Our survey, inspection and rescue customers fly sensors beyond the pilot's line of sight, and want one aircraft for several payloads.
We need a battery-powered professional multirotor drone that we can build ourselves.

1. Volume is 30 aircraft a year.
2. It carries a 10 kg payload, at a take-off mass of no more than 25 kg.
3. It hovers for 27 minutes with that payload, and cruises at 15 m/s. Our chargers suit packs of 44.4 V nominal.
4. If one motor stops at full mass, it must still come down under control.
5. With rotors turning it fits a 1.9 m square and is no more than 0.5 m high. For transport it comes apart with hand keys, into pieces no longer than 900 mm.
6. It survives a level touchdown at 2 m/s and full mass, on a slippery floor or on concrete.
7. Our payload frames exist already. Each has four shouldered M4 studs, 192 mm apart along the aircraft, and 44 mm apart across the front pair and 52 mm across the rear pair. A 4 mm index plunger sits at the centre. Frames are up to 200 mm long, 100 mm wide and 220 mm deep. They must fit without tools, one way round only, and need 12 V at 2 A, data and video.
8. Batteries are changed in the field without tools.
9. Protection is IP55.
10. Heading must not depend on a compass, because we fly beside steel structures and power lines.
11. Parts, bought items included, should cost under 12,000 euros per aircraft. Tooling for the whole product should stay under 1,500 euros.
12. We are a small metalworking shop that also prints plastics. We cannot laminate carbon, and a printed piece can be no longer than 300 mm.

---

**What 25 kg and one dead motor demand**

At 25 kg the aircraft weighs 245 N. Four single rotors of 930 mm would fit the square and draw the least power, but losing one motor loses control. Eight rotors can survive that loss.

A flat ring of eight 540 mm rotors also fits, with 1.83 m² of disc. Four coaxial pairs of 716 mm cover 1.61 m², so they need about 7% more power. The ring needs eight arms, roots and sealed plugs, though, and the pairs need four. Cost decides for the pairs.

A pod gives 120 N at full power. With one motor dead, its pod and the opposite one can give 40 N each and the other two 83 N each. That holds 245 N level, within every pod's limit.

The motors stand 883 mm apart along the body and 979 mm across it. The tips pass 48 mm outside the body's corners. A 900 mm propeller would need an arm 96 mm longer for the same clearance. The aircraft would then be 2.04 m wide, over the limit, against 1.70 m now.

**Direct drive**

I budget 3,160 W in loaded hover, or 395 W per motor. Thrust grows with speed squared, so hover needs about 2,650 rpm of the available 3,709. At 85% motor efficiency that is 336 W / 278 rad/s = 1.2 N·m. The bought 100 KV outrunner gives 0.095 N·m per ampere: 1.9 N·m rated at 20 A and 2.9 N·m at 31 A. No reducer is needed. Two sealed 15 x 24 x 5 mm bearings carry each shaft.

The two motors of a pod stand back to back on bent 5052 plates, 2.66 mm thick. In forward flight a two-blade propeller rocks its motor twice a turn, so fatigue sets this thickness rather than thrust. Each plate's flange carries its speed controller out in the air.

**Arms that pull out**

A folding arm needs a hinge without play and leads that flex through it. I let the arm plug in instead. The tube is bought carbon, 35 x 33 mm. In aluminium it would weigh 140 g instead of 80 g.

It slides 83 mm into a turned 6061 socket. Thrust bends it with 120 N x 0.36 m = 43 N·m at the mouth, or 49 MPa. Two milled blocks, 60 mm apart, hold the socket and take 896 N and 776 N. A collar squeezes the slit mouth, and one M4 screw stops the arm from pulling out or turning.

A sealed, keyed connector parts the leads at the root. An arm therefore fits only a corner of its own rotor hand.

**A riveted box round two packs**

Without carbon plate, the stiffest cheap body is a closed box of thin sheet. Two 7075 decks stand 46 mm apart on 5052 channels. Flat cutting, simple bends and blind rivets need no tooling.

Two 12-cell, 16 Ah packs sit in the end bays and drop in through openings of 184 x 160 mm. This leaves a strip 22.5 mm wide beside each opening, and it carries arm and leg. The upper deck is therefore 1.21 mm thick against 0.91 mm below, and each ear blends into the strip with a 30 mm radius.

**Landing at 2 m/s**

A stiff leg passes the shock to the payload, so the leg is a spring: a bought 12 mm glass fibre rod, splayed 35 degrees. At an estimated 17 N/mm on a slippery floor, four legs absorb the 50 J of the touchdown in 38 mm while the rotors still carry the weight. If they have stopped, it takes 42 mm and up to 720 N per foot. At the socket's mouth that makes 720 N x 162 mm = 117 N·m, or 690 MPa if the rod carries it all. It is rated at 1,000 MPa. A 7075 rod of this size would yield at 503 MPa.

The spring works only while the foot slides outward. I estimate that it sticks once friction reaches 0.54, and the leg then acts as a stiff strut. The feet are turned polyethylene, which I take at 0.35 on concrete. There the leg is stiffer and each foot sees about 1,100 N, so the aircraft feels 4,400 N / 25 kg = 18 g.

A printed nylon shell gives the leg its shape. It is about 299 mm long, and a separate printed knee carries the rest.

**Payload and weather**

At 18 g the payload pulls with 1,760 N. The plate is 3.42 mm 7075, sized for 2,000 N, and hangs on rubber at four points. Its keyholes follow the studs' unequal spacing, so a frame enters one way round only. Its underside stands 304 mm above the floor. A 220 mm frame keeps about 40 mm of clearance at full leg travel.

The covers are the only pieces that need a forming tool. They are vacuum-formed ASA on soft foam gaskets, each held by five bonded hooks, and they come off when the walls are pressed in. A membrane vent keeps the closed body from drawing water past its seals as it cools.

**Current, signals and heading**

Eight motors at 31 A take 248 A, shared by two 160 A anti-spark plugs. Pulling both isolates the aircraft. The power board feeds the controllers and four converters. Above it stand the carrier board and the autopilot.

Each arm's power pairs and signal leads run through its tube and enter the body by a skinned grommet. Two satellite antennas on opposite ears, 449 mm apart, give heading. The 868 MHz modem and the 2.4 GHz air unit sit on the removable side panels.

**Building and servicing**

Posts, bulkheads and walls go on the lower deck, then the arm roots with their leads, then the upper deck. The boards slide in from the side, and the panels close the gap with screws. Sealant goes into the riveted seams before they close, along the panels and round the fittings. A panel that has been off is sealed anew. Legs and arms follow, then antennas, propellers, packs and covers. Boards, radios, arms, legs and feet come out with hand tools. The frame opens only when its rivets are drilled.

**Check against the brief**

1. Volume: not shown. Thirty a year needs only one forming tool, but the shop's hours per aircraft have to be worked out.
2. Payload within 25 kg: missed. The budget was 7.1 kg of airframe and 7.8 kg of packs. I now estimate 7.7 kg of airframe, which leaves 9.5 kg for payload. Metal and glass fibre in place of carbon add 0.6 kg. The packs must change to cells with more energy per kilogram, and together weigh 25 - 10 - 7.7 = 7.3 kg at most, less what the changes below add.
3. Hover: missed with the full 10 kg. 1,420 Wh / 3,160 W gives 27 minutes at 25 kg, but only by emptying the packs, with no reserve. At 25.5 kg the power rises by 3%, which leaves 26 minutes. The new packs must hold a reserve beyond 1,420 Wh; whether each can then give 248 A alone, as unequal packs behind diodes require, and fit the bays has to be worked out. Cruise: to be flown. A 30 degree tilt needs 283 N of 480 N. Voltage: met, 44.4 V.
4. One motor stopped: thrust suffices; control is to be tested.
5. Size: met, 1,599 x 1,695 x 433 mm within 1,900 x 1,900 x 500 mm. Transport: met, 802 mm of the allowed 900 for an arm with its propellers.
6. Touchdown: to be tested. The rod holds, but I estimate 410 MPa in the upper deck behind the ears, against 503 at yield. Soft ground that traps a foot stiffens the leg, and what the deck must then bear has to be worked out before release.
7. Payload mount, room and connections: met. The keyholes lie 192 mm apart along the aircraft, and 44 and 52 mm across. A 200 mm frame has 202 mm between the washers. The 12 V outlet is rated for the 2 A and is fused at 2.5 A, and a 26-pole socket carries data and video.
8. Battery change without tools: missed, as it isn't safe yet. No tool is needed, but the packs run in parallel without diodes, so they must be within 0.5 V of each other before plugging in. A full pack would force a current into a flat one that can start a fire, so the power board needs an electronic diode for each pack, rated for 248 A. Its circuit, its cooling and its room on the board have to be worked out. Diodes also block the current that braking motors return, which could destroy the controllers, so these are set to let the rotors coast.
9. IP55: missed. The MR60 phase plugs on the pods are not sealed, and must get sealed housings or give way to sealed plugs. The body relies on sealant applied by hand to riveted seams, side panels and fittings, and is to be tested.
10. Heading without a compass: provided for; accuracy is to be tested.
11. Cost and tooling: not costed. Flat and bent sheet, printed nylon, four arms and a single forming tool serve them, but the parts list must be priced against 12,000 euros and the tooling against 1,500 before release.
12. Shop limits: met. Carbon comes only as bought tubes and propellers, and the longest print is about 299 mm, under the printer's 300.

One risk remains outside the list. I estimate the frame's lowest vibration modes at 15 to 44 Hz, and the rotors hover near 44 Hz. The autopilot's sensors stand on a damped mount, and this needs a flight test. Resonance could bring the aircraft down, so the rotors must first run through all speeds on a softly tethered frame, with and without payload. Parts that resonate must be stiffened or damped and then run again, as stiffening alone can lift a mode to the hover speed.

The model that follows has no pack diodes, new packs or sealed phase plugs. All three hold up its release, and so do the tethered run, the deck's load on soft ground and the pricing.

design.py (build123d, millimetres) builds the pieces and their assembly, and ends with product, the parts list, where each made piece names the folder of its shop programs. Its other words: bodies: what moves as one, the first standing still; joins: how the copies of a body hold; joints: a tree, each at 0 in the pose drawn; cables: drawn only; order: each copy with the way it comes from, and how far; show: about six seconds of the product at work; carries: the load of its use; yearly: how many are made in a year; spec: the ratings, loads, sizes and flows of such a product; drives: what moves each axis; tools: tool points with their payload; balances: it walks, flies, swims or balances. Part 1 of 4:

FILE: design.py
"""Hanseatic X825 Mk II: a 25 kg multirotor with eight propellers in four coaxial pairs. The nose points to -x."""

import functools
import math

from build123d import *


# ---------------------------------------------------------------- layout
LENGTH, WIDTH, HEIGHT = 1599, 1695, 414
PROP_D, PROP_PITCH = 716, 234  # 28.2 x 9.2 inch
MOTOR_X, MOTOR_Y = (LENGTH - PROP_D) / 2, (WIDTH - PROP_D) / 2
ARM_Z, ARM_ANGLE = 340, 55  # height of the arms' axes; their angle to the body
CORNERS = {"front left": (-1, -1), "rear left": (1, -1), "rear right": (1, 1), "front right": (-1, 1)}
BLADE_ANGLES = [4, 6, -1, 1, 0, 3, 8, 11]  # upper and lower rotor of each corner
SPINS = [1, -1, 1, -1, 1, -1, -1, 1]  # 1: anticlockwise from above. Three upper rotors share a hand, so the autopilot has a motor map of its own
POD_THRUST, LANDING = 120, 720  # newtons: on a pod at full power, and on a foot when 25 kg touch down at 2 m/s on a slippery floor
FOOT_FRICTION, ROUGH_LANDING, PAYLOAD_SHOCK = 0.35, 1100, 2000  # on concrete, and the newtons that the same touchdown then puts on a foot and on the payload plate
CLEAR = {2.5: 2.9, 3: 3.4, 4: 4.5, 5: 5.5}  # clearance holes
TAP_DRILL = {3: 2.5, 4: 3.3, 5: 4.2}
PITCH = {2.5: 0.45, 3: 0.5, 4: 0.7, 5: 0.8}
TAPPING_D, TAPPING_PILOT, PILOT_DEEP, BOSS_D = 2.9, 2.3, 10, 6.4
RIVET_D, RIVET_HOLE, RIVET_HEAD, RIVET_BULB = 3, 3.1, (6.3, 1.3), 4.3  # blind rivets
PIN_D, PIN_HOLE, PIN_L, SHORT_PIN_L = 3, 3.03, 8, 5  # clocking pins, bonded in reamed holes
CLINCH_D, LARGE_WASHER = 4.2, (16, 1.2)  # hole for an M3 clinch nut; an M4 washer, across and thick
CORNER_R, PRINT_PLAY = 3, 0.3
EDGE, LEAD_IN, SAW_W = 0.3, 0.5, 2  # edge break, lead-in, width of a sawn slit

# ---------------------------------------------------------------- body
DECK_T, FLOOR_T, WALL_T = 1.21, 0.91, 0.76
DECK_X, DECK_Y, DECK_R, EAR_R = 318, 97, 6, 15  # half length, half width, corner, blend into an ear
EAR_WEB_R = 30  # the upper deck's blend from an ear into the strip beside the pack's opening
GAP = 46  # between the decks
FLOOR_Z, CEILING_Z = ARM_Z - GAP / 2, ARM_Z + GAP / 2
BELLY_Z, DECK_Z = FLOOR_Z - FLOOR_T, CEILING_Z + DECK_T
POST_D, POST_THREAD, POST_CORE = 25.4 * 5 / 16, 11, 14.5  # drawn bar, M4 in both ends
BAY_X, END_X, POST_Y = 108, 312, 91  # posts between the bays and at the corners
WALL_X, WALL_Y, WALL_END = 315, 94, 4.2  # the walls' outer faces; their ends from the posts' axes
FLANGE, FLANGE_MITRE, WALL_BEND_R, RIVET_IN = 11, 4.5, 0.8, 6  # the walls are channels; their rivets from the outer face
BULKHEAD_X, BULKHEAD_W, LAP, LAP_H = 115, 156, 13.5, 40  # its face toward the pack; its flanges' length; the ends that lap on the bay walls
SEAM_X, SEAM_PITCH = 122.5, 12  # three rivets in each lap
BAY_RIVETS, BAY_PITCH, END_RIVETS, BULKHEAD_RIVETS = 6, 34, (-57, -23, 23, 57), (-72, -54, 0, 54, 72)
HANGER_X, HANGER_Y, HANGER_L = BULKHEAD_X - RIVET_IN, 36, GAP - 2 * WALL_T  # posts between the bulkheads' flanges, on which the payload hangs
PANEL_L, PANEL_T, PANEL_FLANGE, PANEL_BEND_R = 207, 1.21, 14, 1.3  # the side panels come out
PANEL_H, PANEL_LEAD_IN, PANEL_SCREW_X, PANEL_SCREW_Y = GAP - 0.4, 3, (30, 88), 85.5
EAR_END, EAR_W, EAR_ROOT_X = -382, 60, 112  # along the arm from the motor's axis; width; where it leaves the side
HATCH_X, HATCH = 82, (32, 82)  # opening over each battery plug, with room for a finger on either flank
GROMMET_X, LANE_Y, BIG_GROMMET = 172, 79.5, (20, 16, 22.5, 1)  # in bay wall and bulkhead: hole, bore, flange, panel
EYELET_X, EYELET_OFF, EYELET, SMALL_GROMMET = 137, 13, (10, 7, 12.5, 1), (10, 7, 14, 1)
FLOOR_GROMMET, GROMMET_LIP, GROMMET_SKIN = (10, 7, 12, 1), 2, 0.8
VENT_AT, VENT_D, VENT_PITCH, VENT_HOLE, VENT_L, VENT_BORE = (-22, -60), 12, 1.5, 12.2, 8, 7  # the M12 x 1.5 membrane vent under the centre bay
VENT_HEAD, VENT_CAP, VENT_WINDOW, VENT_NUT = (17, 3), (16, 3.5), (2.5, 1.5), (18, 5)  # across and high

# ---------------------------------------------------------------- covers
COVER_T, COVER_R = 1.2, 4  # the wall, as formed from 1.5 mm sheet
GASKET_T, GASKET_SQUEEZE, GASKET_OUT, GASKET_IN = 6.35, 2, 1.5, 5.5  # as cut; how far the rim sinks in; its edges from the rim
RIM_Z = DECK_Z + GASKET_T - GASKET_SQUEEZE
HUMP_H = HEIGHT - RIM_Z
COVER_H = HUMP_H - 15
COVER_X0, COVER_X1, COVER_Y = 41, 321, 101  # the rim
NOSE_Y, SHOULDER_X = 58, 90  # the rim's cut corners at the inner end
SIDE_LEAN, END_LEAN, NOSE_LEAN, FACET_LEAN = 13, 35, 28, 26  # from upright
RAMP_X0, RAMP_X1 = 117, 145  # from the hump down to the flat
RIB_X, RIB_CREST, RIB_BASE, RIB_H = 214, 10, 34, 5
GROOVE_W, GROOVE_FLOOR, GROOVE_DEEP = 11, 4, 3
HOOK_W, HOOK_T, HOOK_PAD_T = 20, 2, 1.6  # five hooks inside each cover hold it down: width, tongue, bonded pad
HOOK_TIP, HOOK_PAD_Z, HOOK_FORK, HOOK_TOP = 4.2, 12.5, 19, 25  # above the deck
BARB, BARB_Z, BARB_LAND, BARB_RAMP = 1.2, 7.5, 0.9, 30  # its depth, the height of its catching face, and its lead-in from upright
LUG_W, LUG_H, LUG_LEDGE, LUG_BACK, LUG_FOOT, NOSE_LUG_X = 22, 10.5, 1.5, (5, 3), (44, 12, 3), 53

# ---------------------------------------------------------------- batteries
PACK, PACK_X, PACK_R, PACK_HANDLE = (178, 152, 68), 211, 4, (20, 120, 3.5, 1.5)  # 12 cells, 16 Ah; its webbing handle: width, length, arch, thickness
PACK_PLAY, PACK_ROOM = 1.5, (3, 4)  # on each side: to the rails, and to the upper deck along and across
RAIL_T, RAIL_H, RAIL_STOP, RAIL_BOSS_X = 2.5, 10, (2, 14), 15  # fence; end stop; a screw on each side of a strap
PAD, PAD_X, PAD_SQUEEZE = (14, 140, 4.76), 78, 1.5
PACK_Z = FLOOR_Z + PAD[2] - PAD_SQUEEZE
STRAP_X, STRAP_W, STRAP_T, STRAP_ROOM, BUCKLE = 52, 20, 1.2, 2, (24, 12, 3)

# ---------------------------------------------------------------- arms: x runs outward along the arm, from the motor's axis
TUBE_D, TUBE_BORE, TUBE_ROOT, TUBE_TIP = 35, 33, -443, 44
PLUG_D, LIP_D, LIP_T = 32.8, 34.6, 1  # ferrule and sleeve are bonded in the tube; their lips stay under its size
FERRULE_L, SLEEVE_L, SLEEVE_BORE = 10, 10, 30
BLOCK_AT, BLOCK_W, BLOCK_T, BLOCK_R, BLOCK_BOLT_Y = (-448, -388), 56, 8, 1.5, 23
BLOCK_THREAD, BLOCK_CORE = 9, 12  # M4 from above and below
POCKET_R, POCKET_WALL, POCKET_FLOOR = 2.5, 1.7, 1.2  # root blocks and pod clamps are hollowed on the sides that face each other
SOCKET_ROOT, SOCKET_MOUTH = -456, -360
SOCKET_D, SOCKET_LAND, SOCKET_BORE, BOND = 37.5, 38.3, 35.1, 0.06
SLIT_W, SLIT_L = 2.6, 20
SOCKET_LIP, SOCKET_LIP_BORE = 1.5, 30  # the shoulder for the receptacle's holder
LOCK_AT, LOCK_HOLE, LOCK_SLOT, LOCK_EYE = TUBE_ROOT + 6, 4.1, 4.9, 9  # the screw through socket and tube that keeps the arm in and upright; its slot in the socket
TUBE_DRAIN_AT, TUBE_DRAIN_D = TUBE_ROOT + FERRULE_L + 3, 3  # under the tube, ahead of the ferrule
INSERT_D, INSERT_L, INSERT_KEY, INSERT_PLAY = 20, 19, (2, 1.5), 0.1  # the sealed M23 connector that joins the arm's leads
INSERT_COLLAR, INSERT_WELL, INSERT_GRIP = (24, 2), (16, 4), FERRULE_L + LIP_T  # across and deep; from its face to its circlip
INSERT_LAND, INSERT_NOSE, INSERT_FLAT, NOSE_PLAY = (16.4, 4.6), (15, 8), 3, 0.2  # the receptacle's round land and the D-shaped nose beyond it
INSERT_SEAL, SEAL_GROOVE, SEAL_AT = (14, 1.5), (14.2, 2), 2.8  # the O-ring on that land; its groove's root, width and place
CONTACT_D, CONTACT_L, CONTACT_CIRCLE = 2.5, 6, 6.4  # only the four power poles are drawn
INSERT_GAP, INSERT_FLOAT, INSERT_END_FLOAT = 0.6, 0.6, 0.2  # between the two faces when the arm is home; the receptacle's freedom each way across, and along
CIRCLIP_GROOVE, CIRCLIP_SLOT, CIRCLIP_T, CIRCLIP_BACK, CIRCLIP_LUG, CIRCLIP_GAP, CIRCLIP_EYE = 19, 1.3, 1.2, 2.6, 4, 3.6, 2  # DIN 471, 20 x 1.2
KEY_TURNS = {1: 0, -1: -90}  # an arm's connector is keyed by the hand of its upper rotor, so that it fits no corner of the other hand
COLLAR_AT, COLLAR_D, COLLAR_T = -366, 45, 10
COLLAR_LUG_W, COLLAR_LUG_H, COLLAR_SCREW_H, COLLAR_R = 20, 36, 29, 3.5
TIE_AT, TIE, TIE_HEAD = -74, (3.6, 1.2), (6.4, 6.2, 4.6)  # the cable tie beside each pod

# ---------------------------------------------------------------- pods
POD_H, CLAMP_W, CLAMP_T, CLAMP_AT, CLAMP_SCREW_Y = 48, 56, 6, 40, 24
CLAMP_THREAD, CLAMP_CORE = 8, 10  # M3
PLATE_T, PLATE_R, PLATE_BEND_R = 2.66, 3, 3
PLATE_L = 2 * TUBE_TIP
CHEEK_L, CHEEK_H, CHEEK_WINDOW, CHEEK_WINDOW_Z, RELIEF_W, RELIEF_Y = 64, 34, (34, 14), -21, 4, 23
PLATE_EYE, PLATE_VENT, PLATE_VENT_X = 22, (9, 26), 25
ESC, ESC_R, ESC_FINS, ESC_FIN_PITCH, ESC_GROOVE = (78, 18.5, 35), 2.5, 7, 4, (62, 1.6, 1.2)
ESC_CAP, ESC_SEAM, ESC_BUSHING = 4, 0.5, (1.2, 1.5)  # its end caps and their seams; wall and height of the bushings round its leads
ESC_SCREW_X, ESC_THREAD, PHASE_Z, PHASE_PITCH = 24, 7, 6, 6
MOTOR_D, MOTOR_H, MOTOR_BOLTS = 87, 29, 36
BASE_D, BASE_H, HOUSING_D, LEAD_BOSS = 46, 6.5, 29, (30, 14, 5.5)
BEARING, BEARING_Z = (15, 24, 5), (2, 17)  # 6802
STATOR_D, STATOR_Z, STACK, YOKE_D, YOKE_BORE, TEETH, TOOTH_W = 81, 10, 10, 60, 54, 36, 2.4
COIL_END, AIR_GAP, MAGNETS, MAGNET_W, BACK_IRON = 1.8, 0.3, 42, 5, 1
BELL_Z0, BELL_Z1, BELL_TOP, SPOKES, SEAT_D = 7.5, 22.5, 27, 6, 30
BELL_WINDOW, WEB_WINDOW, WEB_T = (27, 16, 62), (8, 13), 4
SPIGOT_D, SPIGOT_H, PROP_BOLTS = 10, 3, 20
HUB_D, HUB_H, CAP_D, CAP_T, CAP_BORE = 36, 9, 27, 2.5, 6
CAP_PILOT, CAP_PILOT_H = SPIGOT_D - 0.2, 2
BLADE = [  # radius, chord, thickness, leading edge ahead of the axis, rise toward the tip
    (11, 22, 7, 11, 0), (28, 30, 6.5, 14, 0), (50, 36, 6, 15, 0), (80, 56, 5.5, 19, 0), (115, 68, 5, 22, 0), (160, 65, 4.5, 22, 0),
    (220, 54, 3.6, 19, 0), (280, 42, 2.8, 15, 0), (325, 31, 2.2, 11, 0.5), (348, 21, 1.8, 7, 2), (PROP_D / 2, 8, 1.2, 0, 4.5)]
BLADE_TWIST_MAX, BLADE_EDGE_Z = 21, 8
PLATE_Z = POD_H / 2 + PLATE_T
SEAT_Z = PLATE_Z + MOTOR_H

HIP_X, HIP_Y, LEG_YAW, LEG_SPLAY, KNEE_Z = 183, 112, 4, 35, 42
HIP_T, HIP_RIM, HIP_BLEND, HEEL_Y = 6, 5.5, 10, 91.5  # the socket's flange, whose heel reaches under the bay wall
HIP_WAIST = (-8, 10, 16, 32, 54)  # along the flange: its back, the roots of its arms, and the end of its rib
BOSS, BOSS_L, BOSS_R, HIP_RIB_AT = 16, 45, 5, 15  # the square boss round the spar, and where on it the rib begins
HIP_Z = BELLY_Z - HIP_T
LEG_L = (HIP_Z - KNEE_Z) / math.cos(math.radians(LEG_SPLAY))
SPAR_D, SPAR_L, SPAR_PLAY, SPAR_GRIP = 12, 315, 0.1, 36
LEG_TOP, LEG_KNEE, LEG_R, LEG_WALL = (35, 26), (23, 21), 8, 1.2
LEG_GAP, GUIDE_AT, GUIDE_T, KNEE_BLEND, DRAIN_D = 2, 26, 2, 8, 4  # the shell's room to flex under the flange; the wall that guides it on the boss
KNEE_SEAM, KNEE_PLAY = 292, 0.1  # the printer takes 300 mm, so the shell is bonded on a knee of its own
FOOT_D, FOOT_H, FOOT_R, ANKLE_D = 24, 36, 9, 22
FOOT_BORE, PEG_L, FOOT_FLOOR, FOOT_RECESS, FOOT_SCREW_L = 20, 18, 6, 6, 16  # the foot is screwed on the knee's peg from below

# ---------------------------------------------------------------- electrics
POWER_BOARD, CARRIER_BOARD = (180, 90, 2), (104, 64, 1.6)
BOARD_R, MOUNT_D, AUTOPILOT_HOLE_D = 3, 3.2, 2.7
STACK_X, STACK_Y, STAY_X, STAY_Y = 40, 18, 84, 21  # board screws
STANDOFF_H, STANDOFF_THREAD, STANDOFF_STUD, STANDOFF_NECK = 6, 4.5, 6, 1.5 * PITCH[3]
PILLAR_H, PILLAR_AF = 12, 5.5
POWER_Z = FLOOR_Z + STANDOFF_H
POWER_TOP = POWER_Z + POWER_BOARD[2]
CARRIER_Z = POWER_TOP + PILLAR_H
CARRIER_TOP = CARRIER_Z + CARRIER_BOARD[2]
XT60, XT60_PITCH, XT60_NOSE, XT60_GRIP, XT60_X = (15.6, 17.5, 8.2), 7.2, 7, 12, (48, 70)  # AMASS XT60
QS9, QS9_PITCH, QS9_NOSE, QS9_GRIP, QS9_PIN = (29, 14, 15), 14.5, 10, 18, 8  # QS9 anti-spark
XT60_SETBACK, XT60_HOLE, QS9_HOLE, TAIL_L = 15.4, 2.7, 8.2, 3  # the sockets' solder tails
GH_W, GH_L, GH_H, GH_PITCH = {4: 8.25, 6: 10.75, 10: 15.75}, 7, 4.3, 12  # JST GH, four, six and ten poles; spacing on the carrier
UNIT_PLUG, PHASE_PLUG = (7, 4.3, 3, 3), (19, 8, 6, 10)  # JST GH and AMASS MR60: width, height, nose, grip
VIDEO_PLUG = (8.4, 4.8, 5.5, 14)  # micro HDMI, type D, likewise
MMCX_D, MMCX_BODY, MMCX_NOSE, MMCX_GRIP = 2.4, 3.6, 3, 4  # MMCX
SNUG = 0.03  # a plug is drawn so much larger than its socket, for its latch or its sprung contacts
XT60_Z, GH_Z = POWER_TOP + XT60[2] / 2, CARRIER_TOP + GH_H / 2
FEED_X, FEED_Y, RADIO_FEED, PAYLOAD_FEED = 63, 14, (24, -39), (85, -38)  # upright GH plugs on the power board
PAYLOAD_PORT_Y = -4  # on the carrier's front edge
AUTOPILOT, AUTOPILOT_SCREWS, AUTOPILOT_FOOT_D, DF12 = (38, 38, 22), 30, 6, (15.5, 4.6, 3)  # its feet give the 3 mm of a mated Hirose DF12
AIR_UNIT, MODEM, RECEIVER = (78, 30, 15), (57, 30, 13), (46, 30, 12)
UNIT_SCREW_X, UNIT_SCREW_Z = 17.5, 328
UNIT_Z, UNIT_THREAD, UPPER_PORT, RECEIVER_PORT = 338, 6, 9, 17
TRACKER, TRACKER_AT = (34, 28, 11), (84, -58)
RANGER, RANGER_Y, RANGER_SCREW_X, RANGER_LENS = (42, 19, 19), 50, 17.5, (10, 13)  # on the tail, clear of any payload; its lenses and their spacing
BUTTON_X, BUTTON_Z, BUTTON_D, BUTTON_HOLE = 67, 350, 7, 7.3
SMA_D, SMA_HOLE, SMA_L, SMA_AF, SMA_NUT, SMA_TAIL = 6.35, 6.7, 10, 8, 1.6, 8  # SMA, 1/4-36
GNSS_AT, GNSS_D, GNSS_TOP = (-438, 21), 23, 433  # along and beside the arm
WHIP_X, WHIP_Z, WHIP_OUT, WHIP_D, WHIP_BODY, WHIP_L = -88, 352, 17, 12, 105, 186
STUB_AT, STUB_D, STUB_L = (22, -68), 5.5, 57
HOUSING, HOUSING_Z, HOUSING_SCREW_Y = (36, 34, 20), 337, 13.5  # width, height, depth
CAMERA, LENS_D, LEAD_WELL, HOUSING_WALL = (19, 19, 16), 14, (15, 4), 1.5
SEAL_CORD, SEAL_GAP = 2, 1.6  # the O-ring round the lens, and its room
DAMPER, BUSH_D, BUSH_H, BUSH_SPIGOT = (12, 8, 16, 1.5), 16, 7, 7  # the payload plate's rubber dampers: hole, bore, flange, spigot; and the bushes through them
PAYLOAD_T, PAYLOAD_RIM, PAYLOAD_BAR, PAYLOAD_WINDOW, PAYLOAD_WINDOW_R = 3.42, 12, 14, (74, 60), 12
KEYHOLE_X, KEYHOLE_Y, KEYHOLE_D, KEYHOLE_RUN = 96, (22, 26), 9, 10  # close to the hangers; the front pair is narrower than the rear pair
OUTLET, OUTLET_AT, OUTLET_SCREW_X = (24, 12, 7.5), (58, -75), 8  # under the belly, facing outward
SIGNAL_OUTLET, SIGNAL_OUTLET_Y, SIGNAL_OUTLET_SCREW_X = (39, 20, 12.5), 66, 14  # likewise, on the right
D_SUB, D_SUB_FLANK, D_SUB_R, D_SUB_POSTS, D_SUB_POST = (24.7, 7.9, 6), 10, 2.5, 33.3, (4.75, 5, 2.85)  # D-sub shell size A, and its 4-40 screw locks
WASHER_Z = BELLY_Z - BUSH_H - BUSH_SPIGOT
PAYLOAD_TOP = WASHER_Z + (BUSH_SPIGOT + PAYLOAD_T) / 2
BEND = 3.3  # cables' bend radius in diameters
POWER_D, PHASE_D, SIGNAL_D, CORE_D, COAX_D, BATTERY_D, PAYLOAD_D, VIDEO_D = 3.5, 2.6, 2, 1.4, 1.8, 6.4, 3, 3.2
ARM_LEADS = [  # diameter, colour, height at the controller, loop beyond the tube, place in its mouth, places in the bundle for the upper and the lower drive
    (POWER_D, "red", -10, 17, (4, -9), ((1.8, 1.8), (1.8, -1.8))), (POWER_D, "black", 0, 13, (5, -1), ((-1.8, 1.8), (-1.8, -1.8))),
    (SIGNAL_D, "black", 9, 9, (3, 8), ((1.1, 4.7), (-1.1, 4.7)))]

ON = (Align.CENTER, Align.CENTER, Align.MIN)
UNDER = (Align.CENTER, Align.CENTER, Align.MAX)


def tan(angle):
    return math.tan(math.radians(angle))


def four(x, y):
    """A point in each corner."""
    return [(i * x, j * y) for i, j in CORNERS.values()]


def on_arm(along, beside=0, corner=(1, 1)):
    """A point in plan, from the motor's axis along the arm and beside it toward the body's middle."""
    p = Vector(MOTOR_X, MOTOR_Y) + Vector(along, beside).rotate(Axis.Z, ARM_ANGLE)
    return corner[0] * p.X, corner[1] * p.Y


def on_hip(x, y):
    """A point in plan, seen from the rear right leg's head, with y the way in which the leg leans."""
    return tuple(Vector(x - HIP_X, y - HIP_Y).rotate(Axis.Z, LEG_YAW))[:2]


def facing(at, z, x=(1, 0, 0)):
    return Location(Plane(at, x, z))


def outline(points):
    """A flat face within the points, whichever way round they run."""
    face = Face(Wire.make_polygon(points))
    return face if face.normal_at().Z > 0 else -face


def turned(profile):
    """A round solid from (radius, z) points."""
    with BuildPart() as part:
        with BuildSketch(Plane.XZ):
            add(outline(profile))
        revolve(axis=Axis.Z)
    return part.part


# ================================================================ body
POSTS = four(BAY_X, POST_Y) + four(END_X, POST_Y)
HANGERS = four(HANGER_X, HANGER_Y)
STACK_HOLES, STAY_HOLES = four(STACK_X, STACK_Y), four(STAY_X, STAY_Y)
ROOT_BOLTS = [on_arm(u, v, c) for c in CORNERS.values() for u in BLOCK_AT for v in (-BLOCK_BOLT_Y, BLOCK_BOLT_Y)]
FREE_BOLTS = ROOT_BOLTS[2::4]  # the other three under each root also hold the leg
PANEL_HOLES = [p for x in PANEL_SCREW_X for p in four(x, PANEL_SCREW_Y)]
RIVET_Y = WALL_Y - RIVET_IN
BAY_RIVET_X = [RIB_X + (n - (BAY_RIVETS - 1) / 2) * BAY_PITCH for n in range(BAY_RIVETS)]
RIVET_HOLES = [*[p for x in BAY_RIVET_X for p in four(x, RIVET_Y)], *[(i * x, y) for x, row in ((WALL_X - RIVET_IN, END_RIVETS), (HANGER_X, BULKHEAD_RIVETS)) for i in (-1, 1) for y in row]]
LUG_HOLES = [p for p in RIVET_HOLES if abs(p[0]) in (*BAY_RIVET_X[:2], WALL_X - RIVET_IN)]
NOSE_LUG_HOLES = four(NOSE_LUG_X, BAY_PITCH / 2)
RAIL_SCREWS = [(i * STRAP_X + k * RAIL_BOSS_X, PACK_PLAY + BOSS_D / 2) for i in (-1, 1) for k in (-1, 1)]
RAIL_HOLES = [p for x, y in RAIL_SCREWS for p in four(PACK_X + x, PACK[1] / 2 + y)]
OUTLET_HOLES = [(OUTLET_AT[0] + k * OUTLET_SCREW_X, OUTLET_AT[1]) for k in (-1, 1)]
SIGNAL_OUTLET_HOLES = [(k * SIGNAL_OUTLET_SCREW_X, SIGNAL_OUTLET_Y) for k in (-1, 1)]
GNSS_HOLES = [on_arm(*GNSS_AT, (k, k)) for k in (-1, 1)]


def deck_blank(outer_r, *more):
    """What both decks share: the body with its four ears, and the holes for posts, root blocks, side panels and rivets. outer_r blends each ear toward the body's end."""
    with BuildSketch() as ear:
        add(outline([(EAR_ROOT_X, 0), (EAR_ROOT_X, DECK_Y), on_arm(EAR_END, EAR_W / 2), on_arm(EAR_END, -EAR_W / 2), on_arm(SOCKET_ROOT - EAR_W, -EAR_W / 2)]))
        fillet(ear.vertices().sort_by(Axis.Y)[-2:], DECK_R - 1)
    with BuildSketch() as deck:
        add([ear.sketch, *more])
        mirror(about=Plane.YZ)
        mirror(about=Plane.XZ)
        RectangleRounded(2 * DECK_X, 2 * DECK_Y, DECK_R)
        for x0, x1, radius in ((EAR_ROOT_X - 1, BAY_X + EAR_R, EAR_R), (RIB_X - RIB_BASE, RIB_X, outer_r)):
            fillet([v for v in deck.vertices() if x0 < abs(v.X) < x1 and abs(v.Y) < COVER_Y + RIB_H], radius)
        for places, d in ((POSTS + HANGERS + ROOT_BOLTS, CLEAR[4]), (PANEL_HOLES, CLEAR[3]), (RIVET_HOLES, RIVET_HOLE)):
            with Locations(*places):
                Circle(d / 2, mode=Mode.SUBTRACT)
    return deck.sketch


def make_lower_deck():
    blank = deck_blank(EAR_R)
    with BuildPart() as deck:
        with BuildSketch():
            add(blank)
            for places, d in ((RAIL_HOLES + OUTLET_HOLES + SIGNAL_OUTLET_HOLES + STACK_HOLES + STAY_HOLES, CLEAR[3]), ([STUB_AT], SMA_HOLE), ([(0, SIGNAL_OUTLET_Y)], FLOOR_GROMMET[0]),
                              ([VENT_AT], VENT_HOLE)):
                with Locations(*places):
                    Circle(d / 2, mode=Mode.SUBTRACT)
        extrude(amount=FLOOR_T)
    return deck.part


def rim_line(grow, ribs=True):
    """The outline of the rear cover's rim, with or without its two ribs, moved outward by grow."""
    rib = [(RIB_X - RIB_BASE / 2, COVER_Y), (RIB_X - RIB_CREST / 2, COVER_Y + RIB_H), (RIB_X + RIB_CREST / 2, COVER_Y + RIB_H), (RIB_X + RIB_BASE / 2, COVER_Y)]
    side = [(COVER_X0, NOSE_Y), (SHOULDER_X, COVER_Y), *(rib if ribs else []), (COVER_X1, COVER_Y)]
    with BuildSketch() as rim:
        add(outline(side + [(x, -y) for x, y in reversed(side)]))
        offset(amount=grow, kind=Kind.INTERSECTION)
        fillet(rim.vertices(), max(COVER_R + grow, 2))
    return rim.sketch


def make_upper_deck():
    """It reaches out under the covers' gaskets; their ribs lie on the ears' blends."""
    blank = deck_blank(EAR_WEB_R, rim_line(GASKET_OUT, ribs=False))
    with BuildPart() as deck:
        with BuildSketch():
            add(blank)
            with Locations((-PACK_X, 0), (PACK_X, 0)):
                RectangleRounded(PACK[0] + 2 * PACK_ROOM[0], PACK[1] + 2 * PACK_ROOM[1], PACK_R + PACK_ROOM[1], mode=Mode.SUBTRACT)
            with Locations((-HATCH_X, 0), (HATCH_X, 0)):
                RectangleRounded(*HATCH, DECK_R, mode=Mode.SUBTRACT)
            for places, d in ((NOSE_LUG_HOLES, RIVET_HOLE), (GNSS_HOLES, SMA_HOLE), (four(*on_arm(LOCK_AT)), LOCK_EYE)):
                with Locations(*places):
                    Circle(d / 2, mode=Mode.SUBTRACT)
        extrude(amount=DECK_T)
    return deck.part


# A channel's sizes: length, height, sheet, bend radius, flange, cut on the flange's corners.
# Its cuts are holes in the web, along it and above the arms' axes; its seats are holes in both flanges, along it and from the web's outer face.
BAY_MIDDLE = (BAY_X + END_X) / 2
PANEL = (PANEL_L, PANEL_H, PANEL_T, PANEL_BEND_R, PANEL_FLANGE, PANEL_LEAD_IN)
BAY_WALL, END_WALL, BULKHEAD = ((long, GAP, WALL_T, WALL_BEND_R, FLANGE, FLANGE_MITRE) for long in (END_X - BAY_X - 2 * WALL_END, 2 * (POST_Y - WALL_END), BULKHEAD_W))
SEAM_HEIGHTS = (-SEAM_PITCH, 0, SEAM_PITCH)
RIGHT_CUTS = [([(k * UNIT_SCREW_X, UNIT_SCREW_Z - ARM_Z) for k in (-1, 1)], CLEAR[3])]
LEFT_CUTS = [*RIGHT_CUTS, ([(WHIP_X, WHIP_Z - ARM_Z)], SMA_HOLE), ([(BUTTON_X, BUTTON_Z - ARM_Z)], BUTTON_HOLE)]
BAY_CUTS = [([(GROMMET_X - BAY_MIDDLE, 0)], BIG_GROMMET[0]), ([(EYELET_X - BAY_MIDDLE, -EYELET_OFF)], EYELET[0]), ([(SEAM_X - BAY_MIDDLE, y) for y in SEAM_HEIGHTS], RIVET_HOLE)]
END_CUTS, RANGER_CUTS = ([([(x, HOUSING_Z - ARM_Z)], SMALL_GROMMET[0]), ([(x + k * screw, HOUSING_Z - ARM_Z) for k in (-1, 1)], CLEAR[3])] for x, screw in ((0, HOUSING_SCREW_Y), (RANGER_Y, RANGER_SCREW_X)))
BULKHEAD_CUTS = [*RIGHT_CUTS, ([(-LANE_Y, 0), (LANE_Y, 0)], BIG_GROMMET[0])]
PANEL_SEATS = [(k * x, WALL_Y - PANEL_SCREW_Y, CLINCH_D) for x in PANEL_SCREW_X for k in (-1, 1)]
BAY_SEATS, END_SEATS = ([(x, RIVET_IN, RIVET_HOLE) for x in row] for row in ([x - BAY_MIDDLE for x in BAY_RIVET_X], END_RIVETS))
BULKHEAD_SEATS = [*[(x, RIVET_IN, RIVET_HOLE) for x in BULKHEAD_RIVETS], *[(k * HANGER_Y, RIVET_IN, CLEAR[4]) for k in (-1, 1)]]
LAP_Y = WALL_Y - WALL_T  # the outer face of a bulkhead's lap
LAP_HOLES = [facing((k * LAP_Y, y, WALL_T + SEAM_X - BULKHEAD_X), (k, 0, 0), (0, 1, 0)) for k in (-1, 1) for y in SEAM_HEIGHTS]


def in_flanges(size, seats):
    """Each seat on the inside of each flange, with z inward, and its hole's size."""
    high, t = size[1:3]
    return [(Location((x, k * (high / 2 - t), t - inward), (90 * k, 0, 0)), d) for k in (-1, 1) for x, inward, d in seats]


def channel(size, cuts, seats):
    """Stands between the decks: z = 0 is the web's inner face, and y the height from the arms' axes."""
    long, high, t, radius, flange, corner = size
    with BuildPart() as sheet:
        with BuildSketch(Plane.YZ):
            with Locations((0, t - flange)):
                RectangleRounded(high, 2 * flange, radius + t)
                RectangleRounded(high - 2 * t, 2 * (flange - t), radius, mode=Mode.SUBTRACT)
                Rectangle(high, flange, align=(Align.CENTER, Align.MAX), mode=Mode.SUBTRACT)
        extrude(amount=long / 2, both=True)
        chamfer(sheet.edges().filter_by(Axis.Y).group_by(Axis.Z)[0], corner)
        for places, d in cuts:
            with Locations(*places):
                Cylinder(d / 2, t, align=ON, mode=Mode.SUBTRACT)
        for seat, d in in_flanges(size, seats):
            with Locations(seat):
                Cylinder(d / 2, t, align=UNDER, mode=Mode.SUBTRACT)
    return sheet.part


def make_left_panel():
    return channel(PANEL, LEFT_CUTS, PANEL_SEATS)


def make_right_panel():
    return channel(PANEL, RIGHT_CUTS, PANEL_SEATS)


def make_bay_wall():
    return channel(BAY_WALL, BAY_CUTS, BAY_SEATS)


def make_end_wall():
    return channel(END_WALL, END_CUTS, END_SEATS)


def make_tail_wall():
    return channel(END_WALL, END_CUTS + RANGER_CUTS, END_SEATS)


def make_bulkhead():
    """Its ends are bent the other way, and riveted to the bay walls."""
    middle = channel(BULKHEAD, [], BULKHEAD_SEATS)
    with BuildPart() as sheet:
        add(middle)
        with BuildSketch(Plane.XZ):
            with Locations((0, WALL_T + LAP)):
                RectangleRounded(2 * LAP_Y, 2 * (WALL_T + LAP), WALL_BEND_R + WALL_T)
                RectangleRounded(2 * (LAP_Y - WALL_T), 2 * LAP, WALL_BEND_R, mode=Mode.SUBTRACT)
                Rectangle(2 * LAP_Y, WALL_T + LAP, align=(Align.CENTER, Align.MIN), mode=Mode.SUBTRACT)
        extrude(amount=LAP_H / 2, both=True)
        for places, d in BULKHEAD_CUTS:
            with Locations(*places):
                Cylinder(d / 2, WALL_T, align=ON, mode=Mode.SUBTRACT)
        with Locations(*LAP_HOLES):
            Cylinder(RIVET_HOLE / 2, WALL_T, align=UNDER, mode=Mode.SUBTRACT)
    return sheet.part


def tapped_post(long):
    with BuildPart() as post:
        Cylinder(POST_D / 2, long, align=ON)
        chamfer(post.edges().filter_by(GeomType.CIRCLE), EDGE)
        for end in (Location((0, 0, long)), Rot(180, 0, 0)):
            with Locations(end):
                Cylinder(2, POST_THREAD, align=UNDER, mode=Mode.SUBTRACT)
                Cylinder(TAP_DRILL[4] / 2, POST_CORE, align=UNDER, mode=Mode.SUBTRACT)
    return post.part


def make_post():
    return tapped_post(GAP)


def make_hanger():
    return tapped_post(HANGER_L)


def cover_body(inset, skirt=0):
    """The rear cover as a solid, inset from its outer faces, and carried on below the rim by skirt."""
    def moved(z, lean):
        return z * tan(lean) + inset / math.cos(math.radians(lean))

    def plan(z):
        slope = (COVER_Y - NOSE_Y) / (SHOULDER_X - COVER_X0)
        drop = moved(z, FACET_LEAN) * math.hypot(1, slope)
        x0, x1, y = COVER_X0 + moved(z, NOSE_LEAN), COVER_X1 - moved(z, END_LEAN), COVER_Y - moved(z, SIDE_LEAN)
        side = [(x0, NOSE_Y + slope * (x0 - COVER_X0) - drop), (COVER_X0 + (y + drop - NOSE_Y) / slope, y), (x1, y)]
        return outline(side + [(a, -b) for a, b in reversed(side)])

    def rib(z):
        flank = math.degrees(math.atan2(RIB_H, (RIB_BASE - RIB_CREST) / 2))
        crest, y = RIB_CREST / 2 - inset * tan(flank / 2), COVER_Y + RIB_H - moved(z, SIDE_LEAN)
        side = [(RIB_X + k * (crest + deep / tan(flank)), y - deep) for k, deep in ((-1, 2 * RIB_H), (-1, 0), (1, 0), (1, 2 * RIB_H))]
        return outline(side + [(a, -b) for a, b in reversed(side)])

    top, hump = COVER_H - inset, HUMP_H - inset
    ramp = inset * tan(math.degrees(math.atan2(HUMP_H - COVER_H, RAMP_X1 - RAMP_X0)) / 2)
    wider = inset * tan(math.degrees(math.atan2(GROOVE_DEEP, (GROOVE_W - GROOVE_FLOOR) / 2)) / 2)
    knee = COVER_Y + RIB_H - COVER_H * tan(SIDE_LEAN) - GROOVE_DEEP - inset * tan(45 / 2)
    with BuildPart() as body:
        for section in (plan, rib):
            for z in (-skirt, hump):
                with BuildSketch(Plane.XY.offset(z)):
                    add(section(z))
            loft(ruled=True)
        with BuildSketch(Plane.XZ):  # the flat behind the hump
            add(outline([(RAMP_X0 - ramp, hump), (RAMP_X1 - ramp, top), (COVER_X1, top), (COVER_X1, hump + 1), (RAMP_X0 - ramp, hump + 1)]))
        extrude(amount=2 * COVER_Y, both=True, mode=Mode.SUBTRACT)
        fillet([e for e in body.edges() if e.center().Z > 0.1 - skirt], COVER_R - inset)
        for k, drop in ((-1, 2 * GROOVE_DEEP), (-1, 0), (1, 0), (1, 2 * GROOVE_DEEP)):  # the groove from rib to rib, which dips into each
            with BuildSketch(Plane.XZ.offset(k * (knee + drop))):
                side = [(GROOVE_FLOOR / 2 + wider, top - GROOVE_DEEP - drop), (GROOVE_W - GROOVE_FLOOR / 2 + wider, top + GROOVE_DEEP - drop)]
                add(outline([(RIB_X + x, z) for x, z in side] + [(RIB_X - x, z) for x, z in reversed(side)]))
        loft(ruled=True, mode=Mode.SUBTRACT)
    return body.part


def make_cover():
    """Clicks down on its five hooks. The gasket spreads its leaning walls, which draws the hooks under their lugs; pressed in with the fingers, the walls let go."""
    outside, inside = cover_body(0), cover_body(COVER_T, 1)
    with BuildPart() as cover:
        add(outside)
        add(inside, mode=Mode.SUBTRACT)
    return cover.part


def make_cover_gasket():
    """Soft closed-cell EPDM, 15 kPa at a quarter's squeeze."""
    outer, inner = rim_line(GASKET_OUT), rim_line(-GASKET_IN)
    with BuildPart() as gasket:
        with BuildSketch():
            add(outer)
            add(inner, mode=Mode.SUBTRACT)
        extrude(amount=GASKET_T)
    return gasket.part


def make_cover_lug():
    """Riveted on the deck from above; y points outward, and a hook catches under its ledge at y = 0."""
    (heel, crown), tip = LUG_BACK, BARB_Z + BARB_LAND
    side = [(LUG_LEDGE, LUG_FOOT[2]), (heel, LUG_FOOT[2]), (crown, LUG_H), ((LUG_H - tip) * tan(BARB_RAMP), LUG_H), (0, tip), (0, BARB_Z), (LUG_LEDGE, BARB_Z)]
    with BuildPart() as lug:
        with BuildSketch():
            RectangleRounded(*LUG_FOOT[:2], CORNER_R)
            with PolarLocations(BAY_PITCH / 2, 2):
                Circle(RIVET_HOLE / 2 + 0.1, mode=Mode.SUBTRACT)
        extrude(amount=LUG_FOOT[2])
        with BuildSketch(Plane.YZ):
            add(outline(side))
        extrude(amount=LUG_W / 2, both=True)
    return lug.part


def cover_hook(reach, lean):
    """Bonded inside a wall that leans so, and whose rim lies so far out. It has its lug's origin, on the deck."""
    def wall(z, inset=0):
        return reach - (COVER_T + inset) / math.cos(math.radians(lean)) - (DECK_Z + z - RIM_Z) * tan(lean), z

    land = BARB_Z - BARB_LAND
    tongue = [(-HOOK_T, HOOK_TIP), (BARB - (land - HOOK_TIP) * tan(BARB_RAMP), HOOK_TIP), (BARB, land), (BARB, BARB_Z), (0, BARB_Z), (0, HOOK_FORK), (reach, HOOK_FORK), (reach, HOOK_TOP), (-HOOK_T, HOOK_TOP)]
    with BuildPart() as hook:
        with BuildSketch(Plane.YZ):
            add(outline(tongue))
            add(outline([wall(HOOK_PAD_Z), wall(HOOK_TOP), wall(HOOK_TOP, HOOK_PAD_T), wall(HOOK_PAD_Z, HOOK_PAD_T)]))
            add(outline([wall(0), wall(HOOK_TOP), (-reach, HOOK_TOP), (-reach, 0)]), mode=Mode.INTERSECT)
        extrude(amount=HOOK_W / 2, both=True)
    return hook.part


def make_side_hook():
    return cover_hook(COVER_Y - RIVET_Y, SIDE_LEAN)


def make_end_hook():
    return cover_hook(COVER_X1 - WALL_X + RIVET_IN, END_LEAN)


def make_nose_hook():
    return cover_hook(NOSE_LUG_X - COVER_X0, NOSE_LEAN)


def make_battery_rail():
    """A fence beside the pack, with a stop at each end; the straps pass under it. y = 0 is the pack's side."""
    half, (stop_t, stop_l) = PACK[0] / 2 + PACK_PLAY, RAIL_STOP
    with BuildPart() as rail:
        with Locations((0, PACK_PLAY + RAIL_T)):
            Box(2 * (half + stop_t), stop_l, RAIL_H, align=(Align.CENTER, Align.MAX, Align.MIN))
        with Locations((0, PACK_PLAY)):
            Box(2 * half, stop_l, RAIL_H, align=(Align.CENTER, Align.MAX, Align.MIN), mode=Mode.SUBTRACT)
        chamfer([e for e in rail.edges().group_by(Axis.Z)[-1] if abs(e.center().X) < half + 0.1 and e.center().Y < PACK_PLAY + 0.1], 1)
        with Locations(*RAIL_SCREWS):
            Cylinder(BOSS_D / 2, RAIL_H, align=ON)
            Cylinder(TAPPING_PILOT / 2, RAIL_H, align=ON, mode=Mode.SUBTRACT)
        with Locations((-STRAP_X, PACK_PLAY), (STRAP_X, PACK_PLAY)):
            Box(STRAP_W + STRAP_ROOM, 2 * RAIL_T, STRAP_ROOM, align=ON, mode=Mode.SUBTRACT)
        with Locations((0, WALL_Y - FLANGE - PRINT_PLAY - PACK[1] / 2)):  # room for the wall's flange
            Box(PACK[0], BOSS_D, WALL_T + PRINT_PLAY, align=(Align.CENTER, Align.MIN, Align.MIN), mode=Mode.SUBTRACT)
    return rail.part


def make_battery_pad():
    with BuildPart() as pad:
        with BuildSketch():
            RectangleRounded(*PAD[:2], CORNER_R)
        extrude(amount=PAD[2])
    return pad.part


def make_battery_strap():
    """Drawn tight round the pack and both rails; z = 0 is the floor."""
    fence, top = PACK[1] / 2 + PACK_PLAY + RAIL_T, PACK_Z - FLOOR_Z + PACK[2]
    side = [(fence, STRAP_ROOM), (fence, RAIL_H), (PACK[1] / 2, top)]
    with BuildSketch(Plane.YZ) as inside:
        add(outline(side + [(-y, z) for y, z in reversed(side)]))
    with BuildPart() as strap:
        with BuildSketch(Plane.YZ):
            add(inside.sketch_local)
            offset(amount=STRAP_T)
            add(inside.sketch_local, mode=Mode.SUBTRACT)
        extrude(amount=STRAP_W / 2, both=True)
        with Locations((0, 0, top)):
            Box(*BUCKLE, align=ON)
    return strap.part


def make_housing():
    """For the pilot camera on the nose and the strobe on the tail; z = 0 lies on the end wall."""
    with BuildPart() as housing:
        Box(*HOUSING, align=ON)
        fillet(housing.edges().filter_by(Axis.Z), CORNER_R)
        chamfer(housing.edges().group_by(Axis.Z)[-1], CORNER_R / 2)
        Box(CAMERA[0] + 2 * PRINT_PLAY, CAMERA[1] + 2 * PRINT_PLAY, CAMERA[2] + SEAL_GAP, align=ON, mode=Mode.SUBTRACT)
        Cylinder(LENS_D / 2 + PRINT_PLAY, HOUSING[2], align=ON, mode=Mode.SUBTRACT)
        with Locations((-HOUSING_SCREW_Y, 0), (HOUSING_SCREW_Y, 0)):
            Cylinder(TAPPING_PILOT / 2, PILOT_DEEP, align=ON, mode=Mode.SUBTRACT)
        with BuildSketch():  # hollow above and below the unit
            RectangleRounded(HOUSING[0] - 2 * HOUSING_WALL, HOUSING[1] - 2 * HOUSING_WALL, CORNER_R - HOUSING_WALL)
            Rectangle(*(side + 2 * (PRINT_PLAY + HOUSING_WALL) for side in CAMERA[:2]), mode=Mode.SUBTRACT)
            Rectangle(HOUSING[0], BOSS_D, mode=Mode.SUBTRACT)
        extrude(amount=CAMERA[2] + SEAL_GAP, mode=Mode.SUBTRACT)
    return housing.part


def make_payload_plate():
    """A payload's four shouldered M4 studs slide sideways into the keyholes, which take it one way round only, and its 4 mm index plunger drops into the middle hole.
    The underside is flat for 200 mm between the hangers; a longer payload has 6 mm shoulders on its studs."""
    with BuildPart() as plate:
        with BuildSketch():
            RectangleRounded(2 * (HANGER_X + PAYLOAD_RIM), 2 * (HANGER_Y + PAYLOAD_RIM), PAYLOAD_RIM)
            with Locations(*[(k * (PAYLOAD_BAR + PAYLOAD_WINDOW[0]) / 2, 0) for k in (-1, 1)]):
                RectangleRounded(*PAYLOAD_WINDOW, PAYLOAD_WINDOW_R, mode=Mode.SUBTRACT)
            with Locations(*[(i * KEYHOLE_X, j * y) for i, y in zip((-1, 1), KEYHOLE_Y) for j in (-1, 1)]):
                SlotCenterPoint((0, -KEYHOLE_RUN / 2), (0, 0), CLEAR[4], mode=Mode.SUBTRACT)
                with Locations((0, -KEYHOLE_RUN)):
                    Circle(KEYHOLE_D / 2, mode=Mode.SUBTRACT)
            for places, d in ((HANGERS, DAMPER[0]), ([(0, 0)], CLEAR[4])):
                with Locations(*places):
                    Circle(d / 2, mode=Mode.SUBTRACT)
        extrude(amount=PAYLOAD_T)
    return plate.part


def make_payload_bush():
    """The screw clamps it solid under a post, so the payload presses on rubber and hangs on steel. z = 0 lies on the belly."""
    bore, spigot, head, end = CLEAR[4] / 2, DAMPER[1] / 2, BUSH_D / 2, -BUSH_H - BUSH_SPIGOT
    return turned([(bore, 0), (head - EDGE, 0), (head, -EDGE), (head, EDGE - BUSH_H), (head - EDGE, -BUSH_H), (spigot, -BUSH_H), (spigot, end + LEAD_IN), (spigot - LEAD_IN, end), (bore, end)])


# ================================================================ arms
def frame_outline(wide, high, seat):
    with BuildSketch() as face:
        RectangleRounded(wide, high, BLOCK_R)
        Circle((seat + BOND) / 2, mode=Mode.SUBTRACT)
    return face.sketch


def frame_pockets(wide, high, thick, seat, screw_y, screw, thread_deep, core_deep, inset=0):
    """What is left between the rim, the ring round the tube and the four screws' bosses."""
    keep = POCKET_WALL + POCKET_R
    with BuildSketch() as pockets:
        Rectangle(wide - 2 * keep, high - 2 * keep)
        Circle(seat / 2 + keep, mode=Mode.SUBTRACT)
        with Locations(*four(screw_y, high / 2)):
            RectangleRounded(2 * (screw + POCKET_R), 2 * (core_deep + keep), screw + POCKET_R - 1, mode=Mode.SUBTRACT)
        offset(amount=POCKET_R - inset)
    return pockets.sketch


def tube_frame(*size):
    """A block that is bonded round a tube and pinned to it from above, with two tapped holes in its upper and its lower edge."""
    wide, high, thick, seat, screw_y, screw, thread_deep, core_deep = size
    face, pockets = frame_outline(wide, high, seat), frame_pockets(*size)
    with BuildPart() as block:
        extrude(face, amount=thick)
        chamfer(block.edges().group_by(Axis.Z)[0] + block.edges().group_by(Axis.Z)[-1], EDGE)
        with BuildSketch(Plane.XY.offset(POCKET_FLOOR)):
            add(pockets)
        extrude(amount=thick, mode=Mode.SUBTRACT)
        with Locations(*[Location((x, y, thick / 2), (-90 if y > 0 else 90, 0, 0)) for x, y in four(screw_y, high / 2)]):
            Cylinder(TAP_DRILL[screw] / 2, core_deep, align=UNDER, mode=Mode.SUBTRACT)
            Cylinder(screw / 2, thread_deep, align=UNDER, mode=Mode.SUBTRACT)
        with Locations(upright(thick / 2)):
            Cylinder(PIN_HOLE / 2, high, align=ON, mode=Mode.SUBTRACT)
    return block.part


def upright(z):
    """On the axis of a piece that lies along the arm, with z turned upward."""
    return Location((0, 0, z), (-90, 0, 0))


ROOT_BLOCK = (BLOCK_W, GAP, BLOCK_T, SOCKET_D, BLOCK_BOLT_Y, 4, BLOCK_THREAD, BLOCK_CORE)
POD_CLAMP = (CLAMP_W, POD_H, CLAMP_T, TUBE_D, CLAMP_SCREW_Y, 3, CLAMP_THREAD, CLAMP_CORE)

def make_root_block():
    return tube_frame(*ROOT_BLOCK)


def make_pod_clamp():
    return tube_frame(*POD_CLAMP)


SOCKET_L = SOCKET_MOUTH - SOCKET_ROOT
SOCKET_SHOULDERS = (BLOCK_AT[0] + BLOCK_T / 2 - SOCKET_ROOT, BLOCK_AT[1] - BLOCK_T / 2 - SOCKET_ROOT)
SOCKET_FLOOR = TUBE_ROOT - LIP_T - SOCKET_ROOT
INSERT_BORE, INSERT_RECESS = INSERT_D + INSERT_PLAY, INSERT_COLLAR[0] + 2 * LEAD_IN


def make_arm_socket():
    """Bonded and pinned in both root blocks; the ferrule stops on its floor, and the collar draws its slit mouth shut on the arm."""
    seat, land, bore, stop = SOCKET_D / 2, SOCKET_LAND / 2, SOCKET_BORE / 2, TUBE_BORE / 2
    (a, b), lip = SOCKET_SHOULDERS, SOCKET_LIP_BORE / 2
    body = turned([(lip + LEAD_IN, 0), (seat - LEAD_IN, 0), (seat, LEAD_IN), (seat, a), (land, a), (land, b), (seat, b), (seat, SOCKET_L - EDGE), (seat - EDGE, SOCKET_L),
                   (bore + LEAD_IN, SOCKET_L), (bore, SOCKET_L - LEAD_IN), (bore, SOCKET_FLOOR), (stop, SOCKET_FLOOR), (stop, SOCKET_LIP), (lip, SOCKET_LIP), (lip, LEAD_IN)])
    with BuildPart() as socket:
        add(body)
        with BuildSketch(Plane.XZ):
            SlotCenterPoint((0, SOCKET_L), (0, SOCKET_L - SLIT_L), SLIT_W)
        extrude(amount=SOCKET_D, mode=Mode.SUBTRACT)
        with BuildSketch(Plane.XZ):
            with Locations((0, LOCK_AT - SOCKET_ROOT)):
                SlotOverall(LOCK_SLOT, LOCK_HOLE, rotation=90)
        extrude(amount=-SOCKET_D, mode=Mode.SUBTRACT)
        with Locations(*[upright(at - SOCKET_ROOT) for at in BLOCK_AT]):
            Cylinder(PIN_HOLE / 2, SOCKET_D, align=ON, mode=Mode.SUBTRACT)
        with Locations(upright(TUBE_DRAIN_AT - SOCKET_ROOT)):
            Cylinder(DRAIN_D / 2, SOCKET_D, align=UNDER, mode=Mode.SUBTRACT)
    return socket.part


def insert_section(grow=0, turns=(0,)):
    """A connector's body with its key, or a seat with a keyway at each of the turns."""
    wide, high = INSERT_KEY
    with BuildSketch() as section:
        Circle((INSERT_D + grow) / 2)
        for turn in turns:
            Rectangle((INSERT_D + grow) / 2 + high, wide + grow, rotation=turn, align=(Align.MIN, Align.CENTER))
    return section.sketch


def insert_nose(grow=0):
    """Its flat lets an upright arm go home only if both halves are keyed alike."""
    d = INSERT_NOSE[0] + grow
    with BuildSketch() as section:
        Circle(d / 2)
        with Locations((0, INSERT_FLAT)):
            Rectangle(2 * d, d, mode=Mode.INTERSECT)
    return section.sketch


def make_insert_holder():
    """Bears on the socket's lip, where the inner block's pin clocks it. The receptacle floats in it, between its collar and its circlip. z = 0 is the socket's inner end."""
    rim, neck, face, seat = PLUG_D / 2, SOCKET_LIP_BORE / 2 - PRINT_PLAY, SOCKET_FLOOR - INSERT_GAP, insert_section(2 * INSERT_FLOAT, KEY_TURNS.values())
    back, front = face - INSERT_GRIP + INSERT_END_FLOAT, SOCKET_FLOOR - PRINT_PLAY
    body = turned([(0, back), (neck, back), (neck, SOCKET_LIP), (rim - LEAD_IN, SOCKET_LIP), (rim, SOCKET_LIP + LEAD_IN), (rim, front), (0, front)])
    with BuildPart() as holder:
        add(body)
        extrude(seat, amount=SOCKET_FLOOR, mode=Mode.SUBTRACT)
        with Locations((0, 0, face - INSERT_COLLAR[1])):
            Cylinder(INSERT_COLLAR[0] / 2 + INSERT_FLOAT, SOCKET_FLOOR, align=ON, mode=Mode.SUBTRACT)
        with Locations(upright(BLOCK_AT[0] - SOCKET_ROOT) * Pos(0, 0, GAP / 2 - PIN_L - 1)):
            Cylinder((PIN_D + PRINT_PLAY) / 2, rim, align=ON, mode=Mode.SUBTRACT)
    return holder.part


def insert_body():
    """What both halves of the connector share: a collar behind the face, z = 0, a key, a circlip's groove, and a well in which the leads are potted."""
    (collar, thick), (well, deep), r, root, keyed_body = INSERT_COLLAR, INSERT_WELL, INSERT_D / 2, CIRCLIP_GROOVE / 2, insert_section()
    body = turned([(0, 0), (collar / 2, 0), (collar / 2, thick), (root, thick), (root, INSERT_GRIP + CIRCLIP_SLOT), (r, INSERT_GRIP + CIRCLIP_SLOT), (r, INSERT_L - LEAD_IN),
                   (r - LEAD_IN, INSERT_L), (well / 2, INSERT_L), (well / 2, INSERT_L - deep), (0, INSERT_L - deep)])
    with BuildPart() as insert:
        add(body)
        extrude(keyed_body, amount=INSERT_GRIP)
    return insert.part


def make_arm_receptacle():
    """The live half. Its nose carries the sockets, and its land the O-ring; z = 0 is its face, and the nose points along +z."""
    (land, step), (root, wide), nose, tip = INSERT_LAND, SEAL_GROOVE, insert_nose(), INSERT_LAND[1] + INSERT_NOSE[1]
    body = insert_body()
    neck = turned([(0, 0), (land / 2, 0), (land / 2, SEAL_AT - wide / 2), (root / 2, SEAL_AT - wide / 2), (root / 2, SEAL_AT + wide / 2), (land / 2, SEAL_AT + wide / 2), (land / 2, step), (0, step)])
    with BuildPart() as insert:
        add(body)
        mirror(about=Plane.XY, mode=Mode.REPLACE)
        add(neck)
        extrude(nose.moved(Pos(0, 0, step)), amount=INSERT_NOSE[1])
        chamfer(insert.edges().group_by(Axis.Z)[-1], 2 * LEAD_IN)
        with Locations((0, 0, tip)), PolarLocations(CONTACT_CIRCLE / 2, 4, 45):
            Cylinder((CONTACT_D - SNUG) / 2, CONTACT_L + 1, align=UNDER, mode=Mode.SUBTRACT)
    return insert.part


def make_arm_plug():
    """Its pins stand at the bottom of its mouth, and meet their sockets only after the nose has entered. z = 0 is its face."""
    (land, step), mouth, floor = INSERT_LAND, insert_nose(NOSE_PLAY), INSERT_LAND[1] + INSERT_NOSE[1]
    body, bore = insert_body(), (land + NOSE_PLAY) / 2
    with BuildPart() as insert:
        add(body)
        Cylinder(bore, step, align=ON, mode=Mode.SUBTRACT)
        Cone(bore + LEAD_IN, bore, 2 * LEAD_IN, align=ON, mode=Mode.SUBTRACT)
        extrude(mouth, amount=floor, mode=Mode.SUBTRACT)
        with Locations((0, 0, floor)), PolarLocations(CONTACT_CIRCLE / 2, 4, 45):
            Cylinder(CONTACT_D / 2, CONTACT_L + INSERT_GAP, align=UNDER)
    return insert.part


def make_lead_potting():
    """Poured round an arm's six leads."""
    with BuildPart() as potting:
        Cylinder(INSERT_WELL[0] / 2, INSERT_WELL[1], align=ON)
        for d, *_, places in ARM_LEADS:
            with Locations(*places):
                Cylinder(d / 2, INSERT_WELL[1], align=ON, mode=Mode.SUBTRACT)
    return potting.part


def collar_outline():
    with BuildSketch() as face:
        Circle(COLLAR_D / 2)
        Rectangle(COLLAR_LUG_W, COLLAR_LUG_H, align=(Align.CENTER, Align.MAX))
        fillet([v for v in face.vertices() if v.Y < -1], COLLAR_R)
        Circle((SOCKET_D + BOND) / 2, mode=Mode.SUBTRACT)
    return face.sketch


def make_arm_collar():
    face = collar_outline()
    with BuildPart() as collar:
        extrude(face, amount=COLLAR_T)
        chamfer(collar.edges().group_by(Axis.Z)[0] + collar.edges().group_by(Axis.Z)[-1], EDGE)
        Box(SAW_W, COLLAR_D, COLLAR_T, align=(Align.CENTER, Align.MAX, Align.MIN), mode=Mode.SUBTRACT)
        with Locations(Location((0, -COLLAR_SCREW_H, COLLAR_T / 2), (0, 90, 0))):
            Cylinder(CLEAR[5] / 2, COLLAR_LUG_W, align=ON, mode=Mode.SUBTRACT)
            Cylinder(2.5, COLLAR_LUG_W, align=UNDER, mode=Mode.SUBTRACT)  # M5
    return collar.part


def make_arm_tube():
    """The holes for the lock screw and for the pod's two pins are drilled in line, and set the motors upright. Rain that enters at the pod leaves by the drain."""
    with BuildPart() as tube:
        with BuildSketch():
            Circle(TUBE_D / 2)
            Circle(TUBE_BORE / 2, mode=Mode.SUBTRACT)
        extrude(amount=TUBE_TIP - TUBE_ROOT)
        for at, d in ((LOCK_AT, LOCK_HOLE), (-CLAMP_AT, PIN_HOLE), (CLAMP_AT, PIN_HOLE)):
            with Locations(upright(at - TUBE_ROOT)):
                Cylinder(d / 2, TUBE_D, align=ON, mode=Mode.SUBTRACT)
        with Locations(upright(TUBE_DRAIN_AT - TUBE_ROOT)):
            Cylinder(TUBE_DRAIN_D / 2, TUBE_D, align=UNDER, mode=Mode.SUBTRACT)
    return tube.part


def make_arm_ferrule():
    """Bonded into the tube's root with its thread under the tube's hole; it takes the lock screw, and holds the plug between its collar and its circlip. z = 0 is the tube's end."""
    lip, plug, bore, seat = LIP_D / 2, PLUG_D / 2, INSERT_BORE / 2, insert_section(INSERT_PLAY, KEY_TURNS.values())
    recess, shoulder = INSERT_RECESS / 2, INSERT_COLLAR[1] - LIP_T
    body = turned([(recess + EDGE, -LIP_T), (lip - EDGE, -LIP_T), (lip, EDGE - LIP_T), (lip, 0), (plug, 0), (plug, FERRULE_L - LEAD_IN), (plug - LEAD_IN, FERRULE_L),
                   (bore + EDGE, FERRULE_L), (bore, FERRULE_L - EDGE), (bore, shoulder), (recess, shoulder), (recess, EDGE - LIP_T)])
    with BuildPart() as ferrule:
        add(body)
        extrude(seat, amount=FERRULE_L, both=True, mode=Mode.SUBTRACT)
        with Locations(upright(LOCK_AT - TUBE_ROOT)):
            Cylinder(2, TUBE_D, align=ON, mode=Mode.SUBTRACT)  # M4
    return ferrule.part


def make_tube_sleeve():
    """Guards the leads from the tube's edge and the outer pin. z = 0 is the tube's end."""
    plug, bore = PLUG_D / 2, SLEEVE_BORE / 2
    body = turned([(bore, -SLEEVE_L), (plug - EDGE, -SLEEVE_L), (plug, 1 - SLEEVE_L), (plug, 0), (LIP_D / 2, 0), (LIP_D / 2, LIP_T), (bore + LEAD_IN, LIP_T), (bore, LIP_T - LEAD_IN)])
    with BuildPart() as sleeve:
        add(body)
        with Locations(upright(CLAMP_AT - TUBE_TIP)):
            Cylinder((PIN_D + PRINT_PLAY) / 2, TUBE_D, align=ON, mode=Mode.SUBTRACT)
    return sleeve.part


def make_cable_tie():
    wide, thick = TIE
    band = turned([(TUBE_D / 2, -wide / 2), (TUBE_D / 2 + thick, -wide / 2), (TUBE_D / 2 + thick, wide / 2), (TUBE_D / 2, wide / 2)])
    with BuildPart() as tie:
        with Locations(Location((0, -TUBE_D / 2, 0), (90, 0, 0))):
            Box(*TIE_HEAD, align=ON)
        fillet(tie.edges().filter_by(Axis.Y), thick)
        add(band)
    return tie.part


BEND_Y = CLAMP_W / 2 - PLATE_T - PLATE_BEND_R  # where the motor plate's bend begins
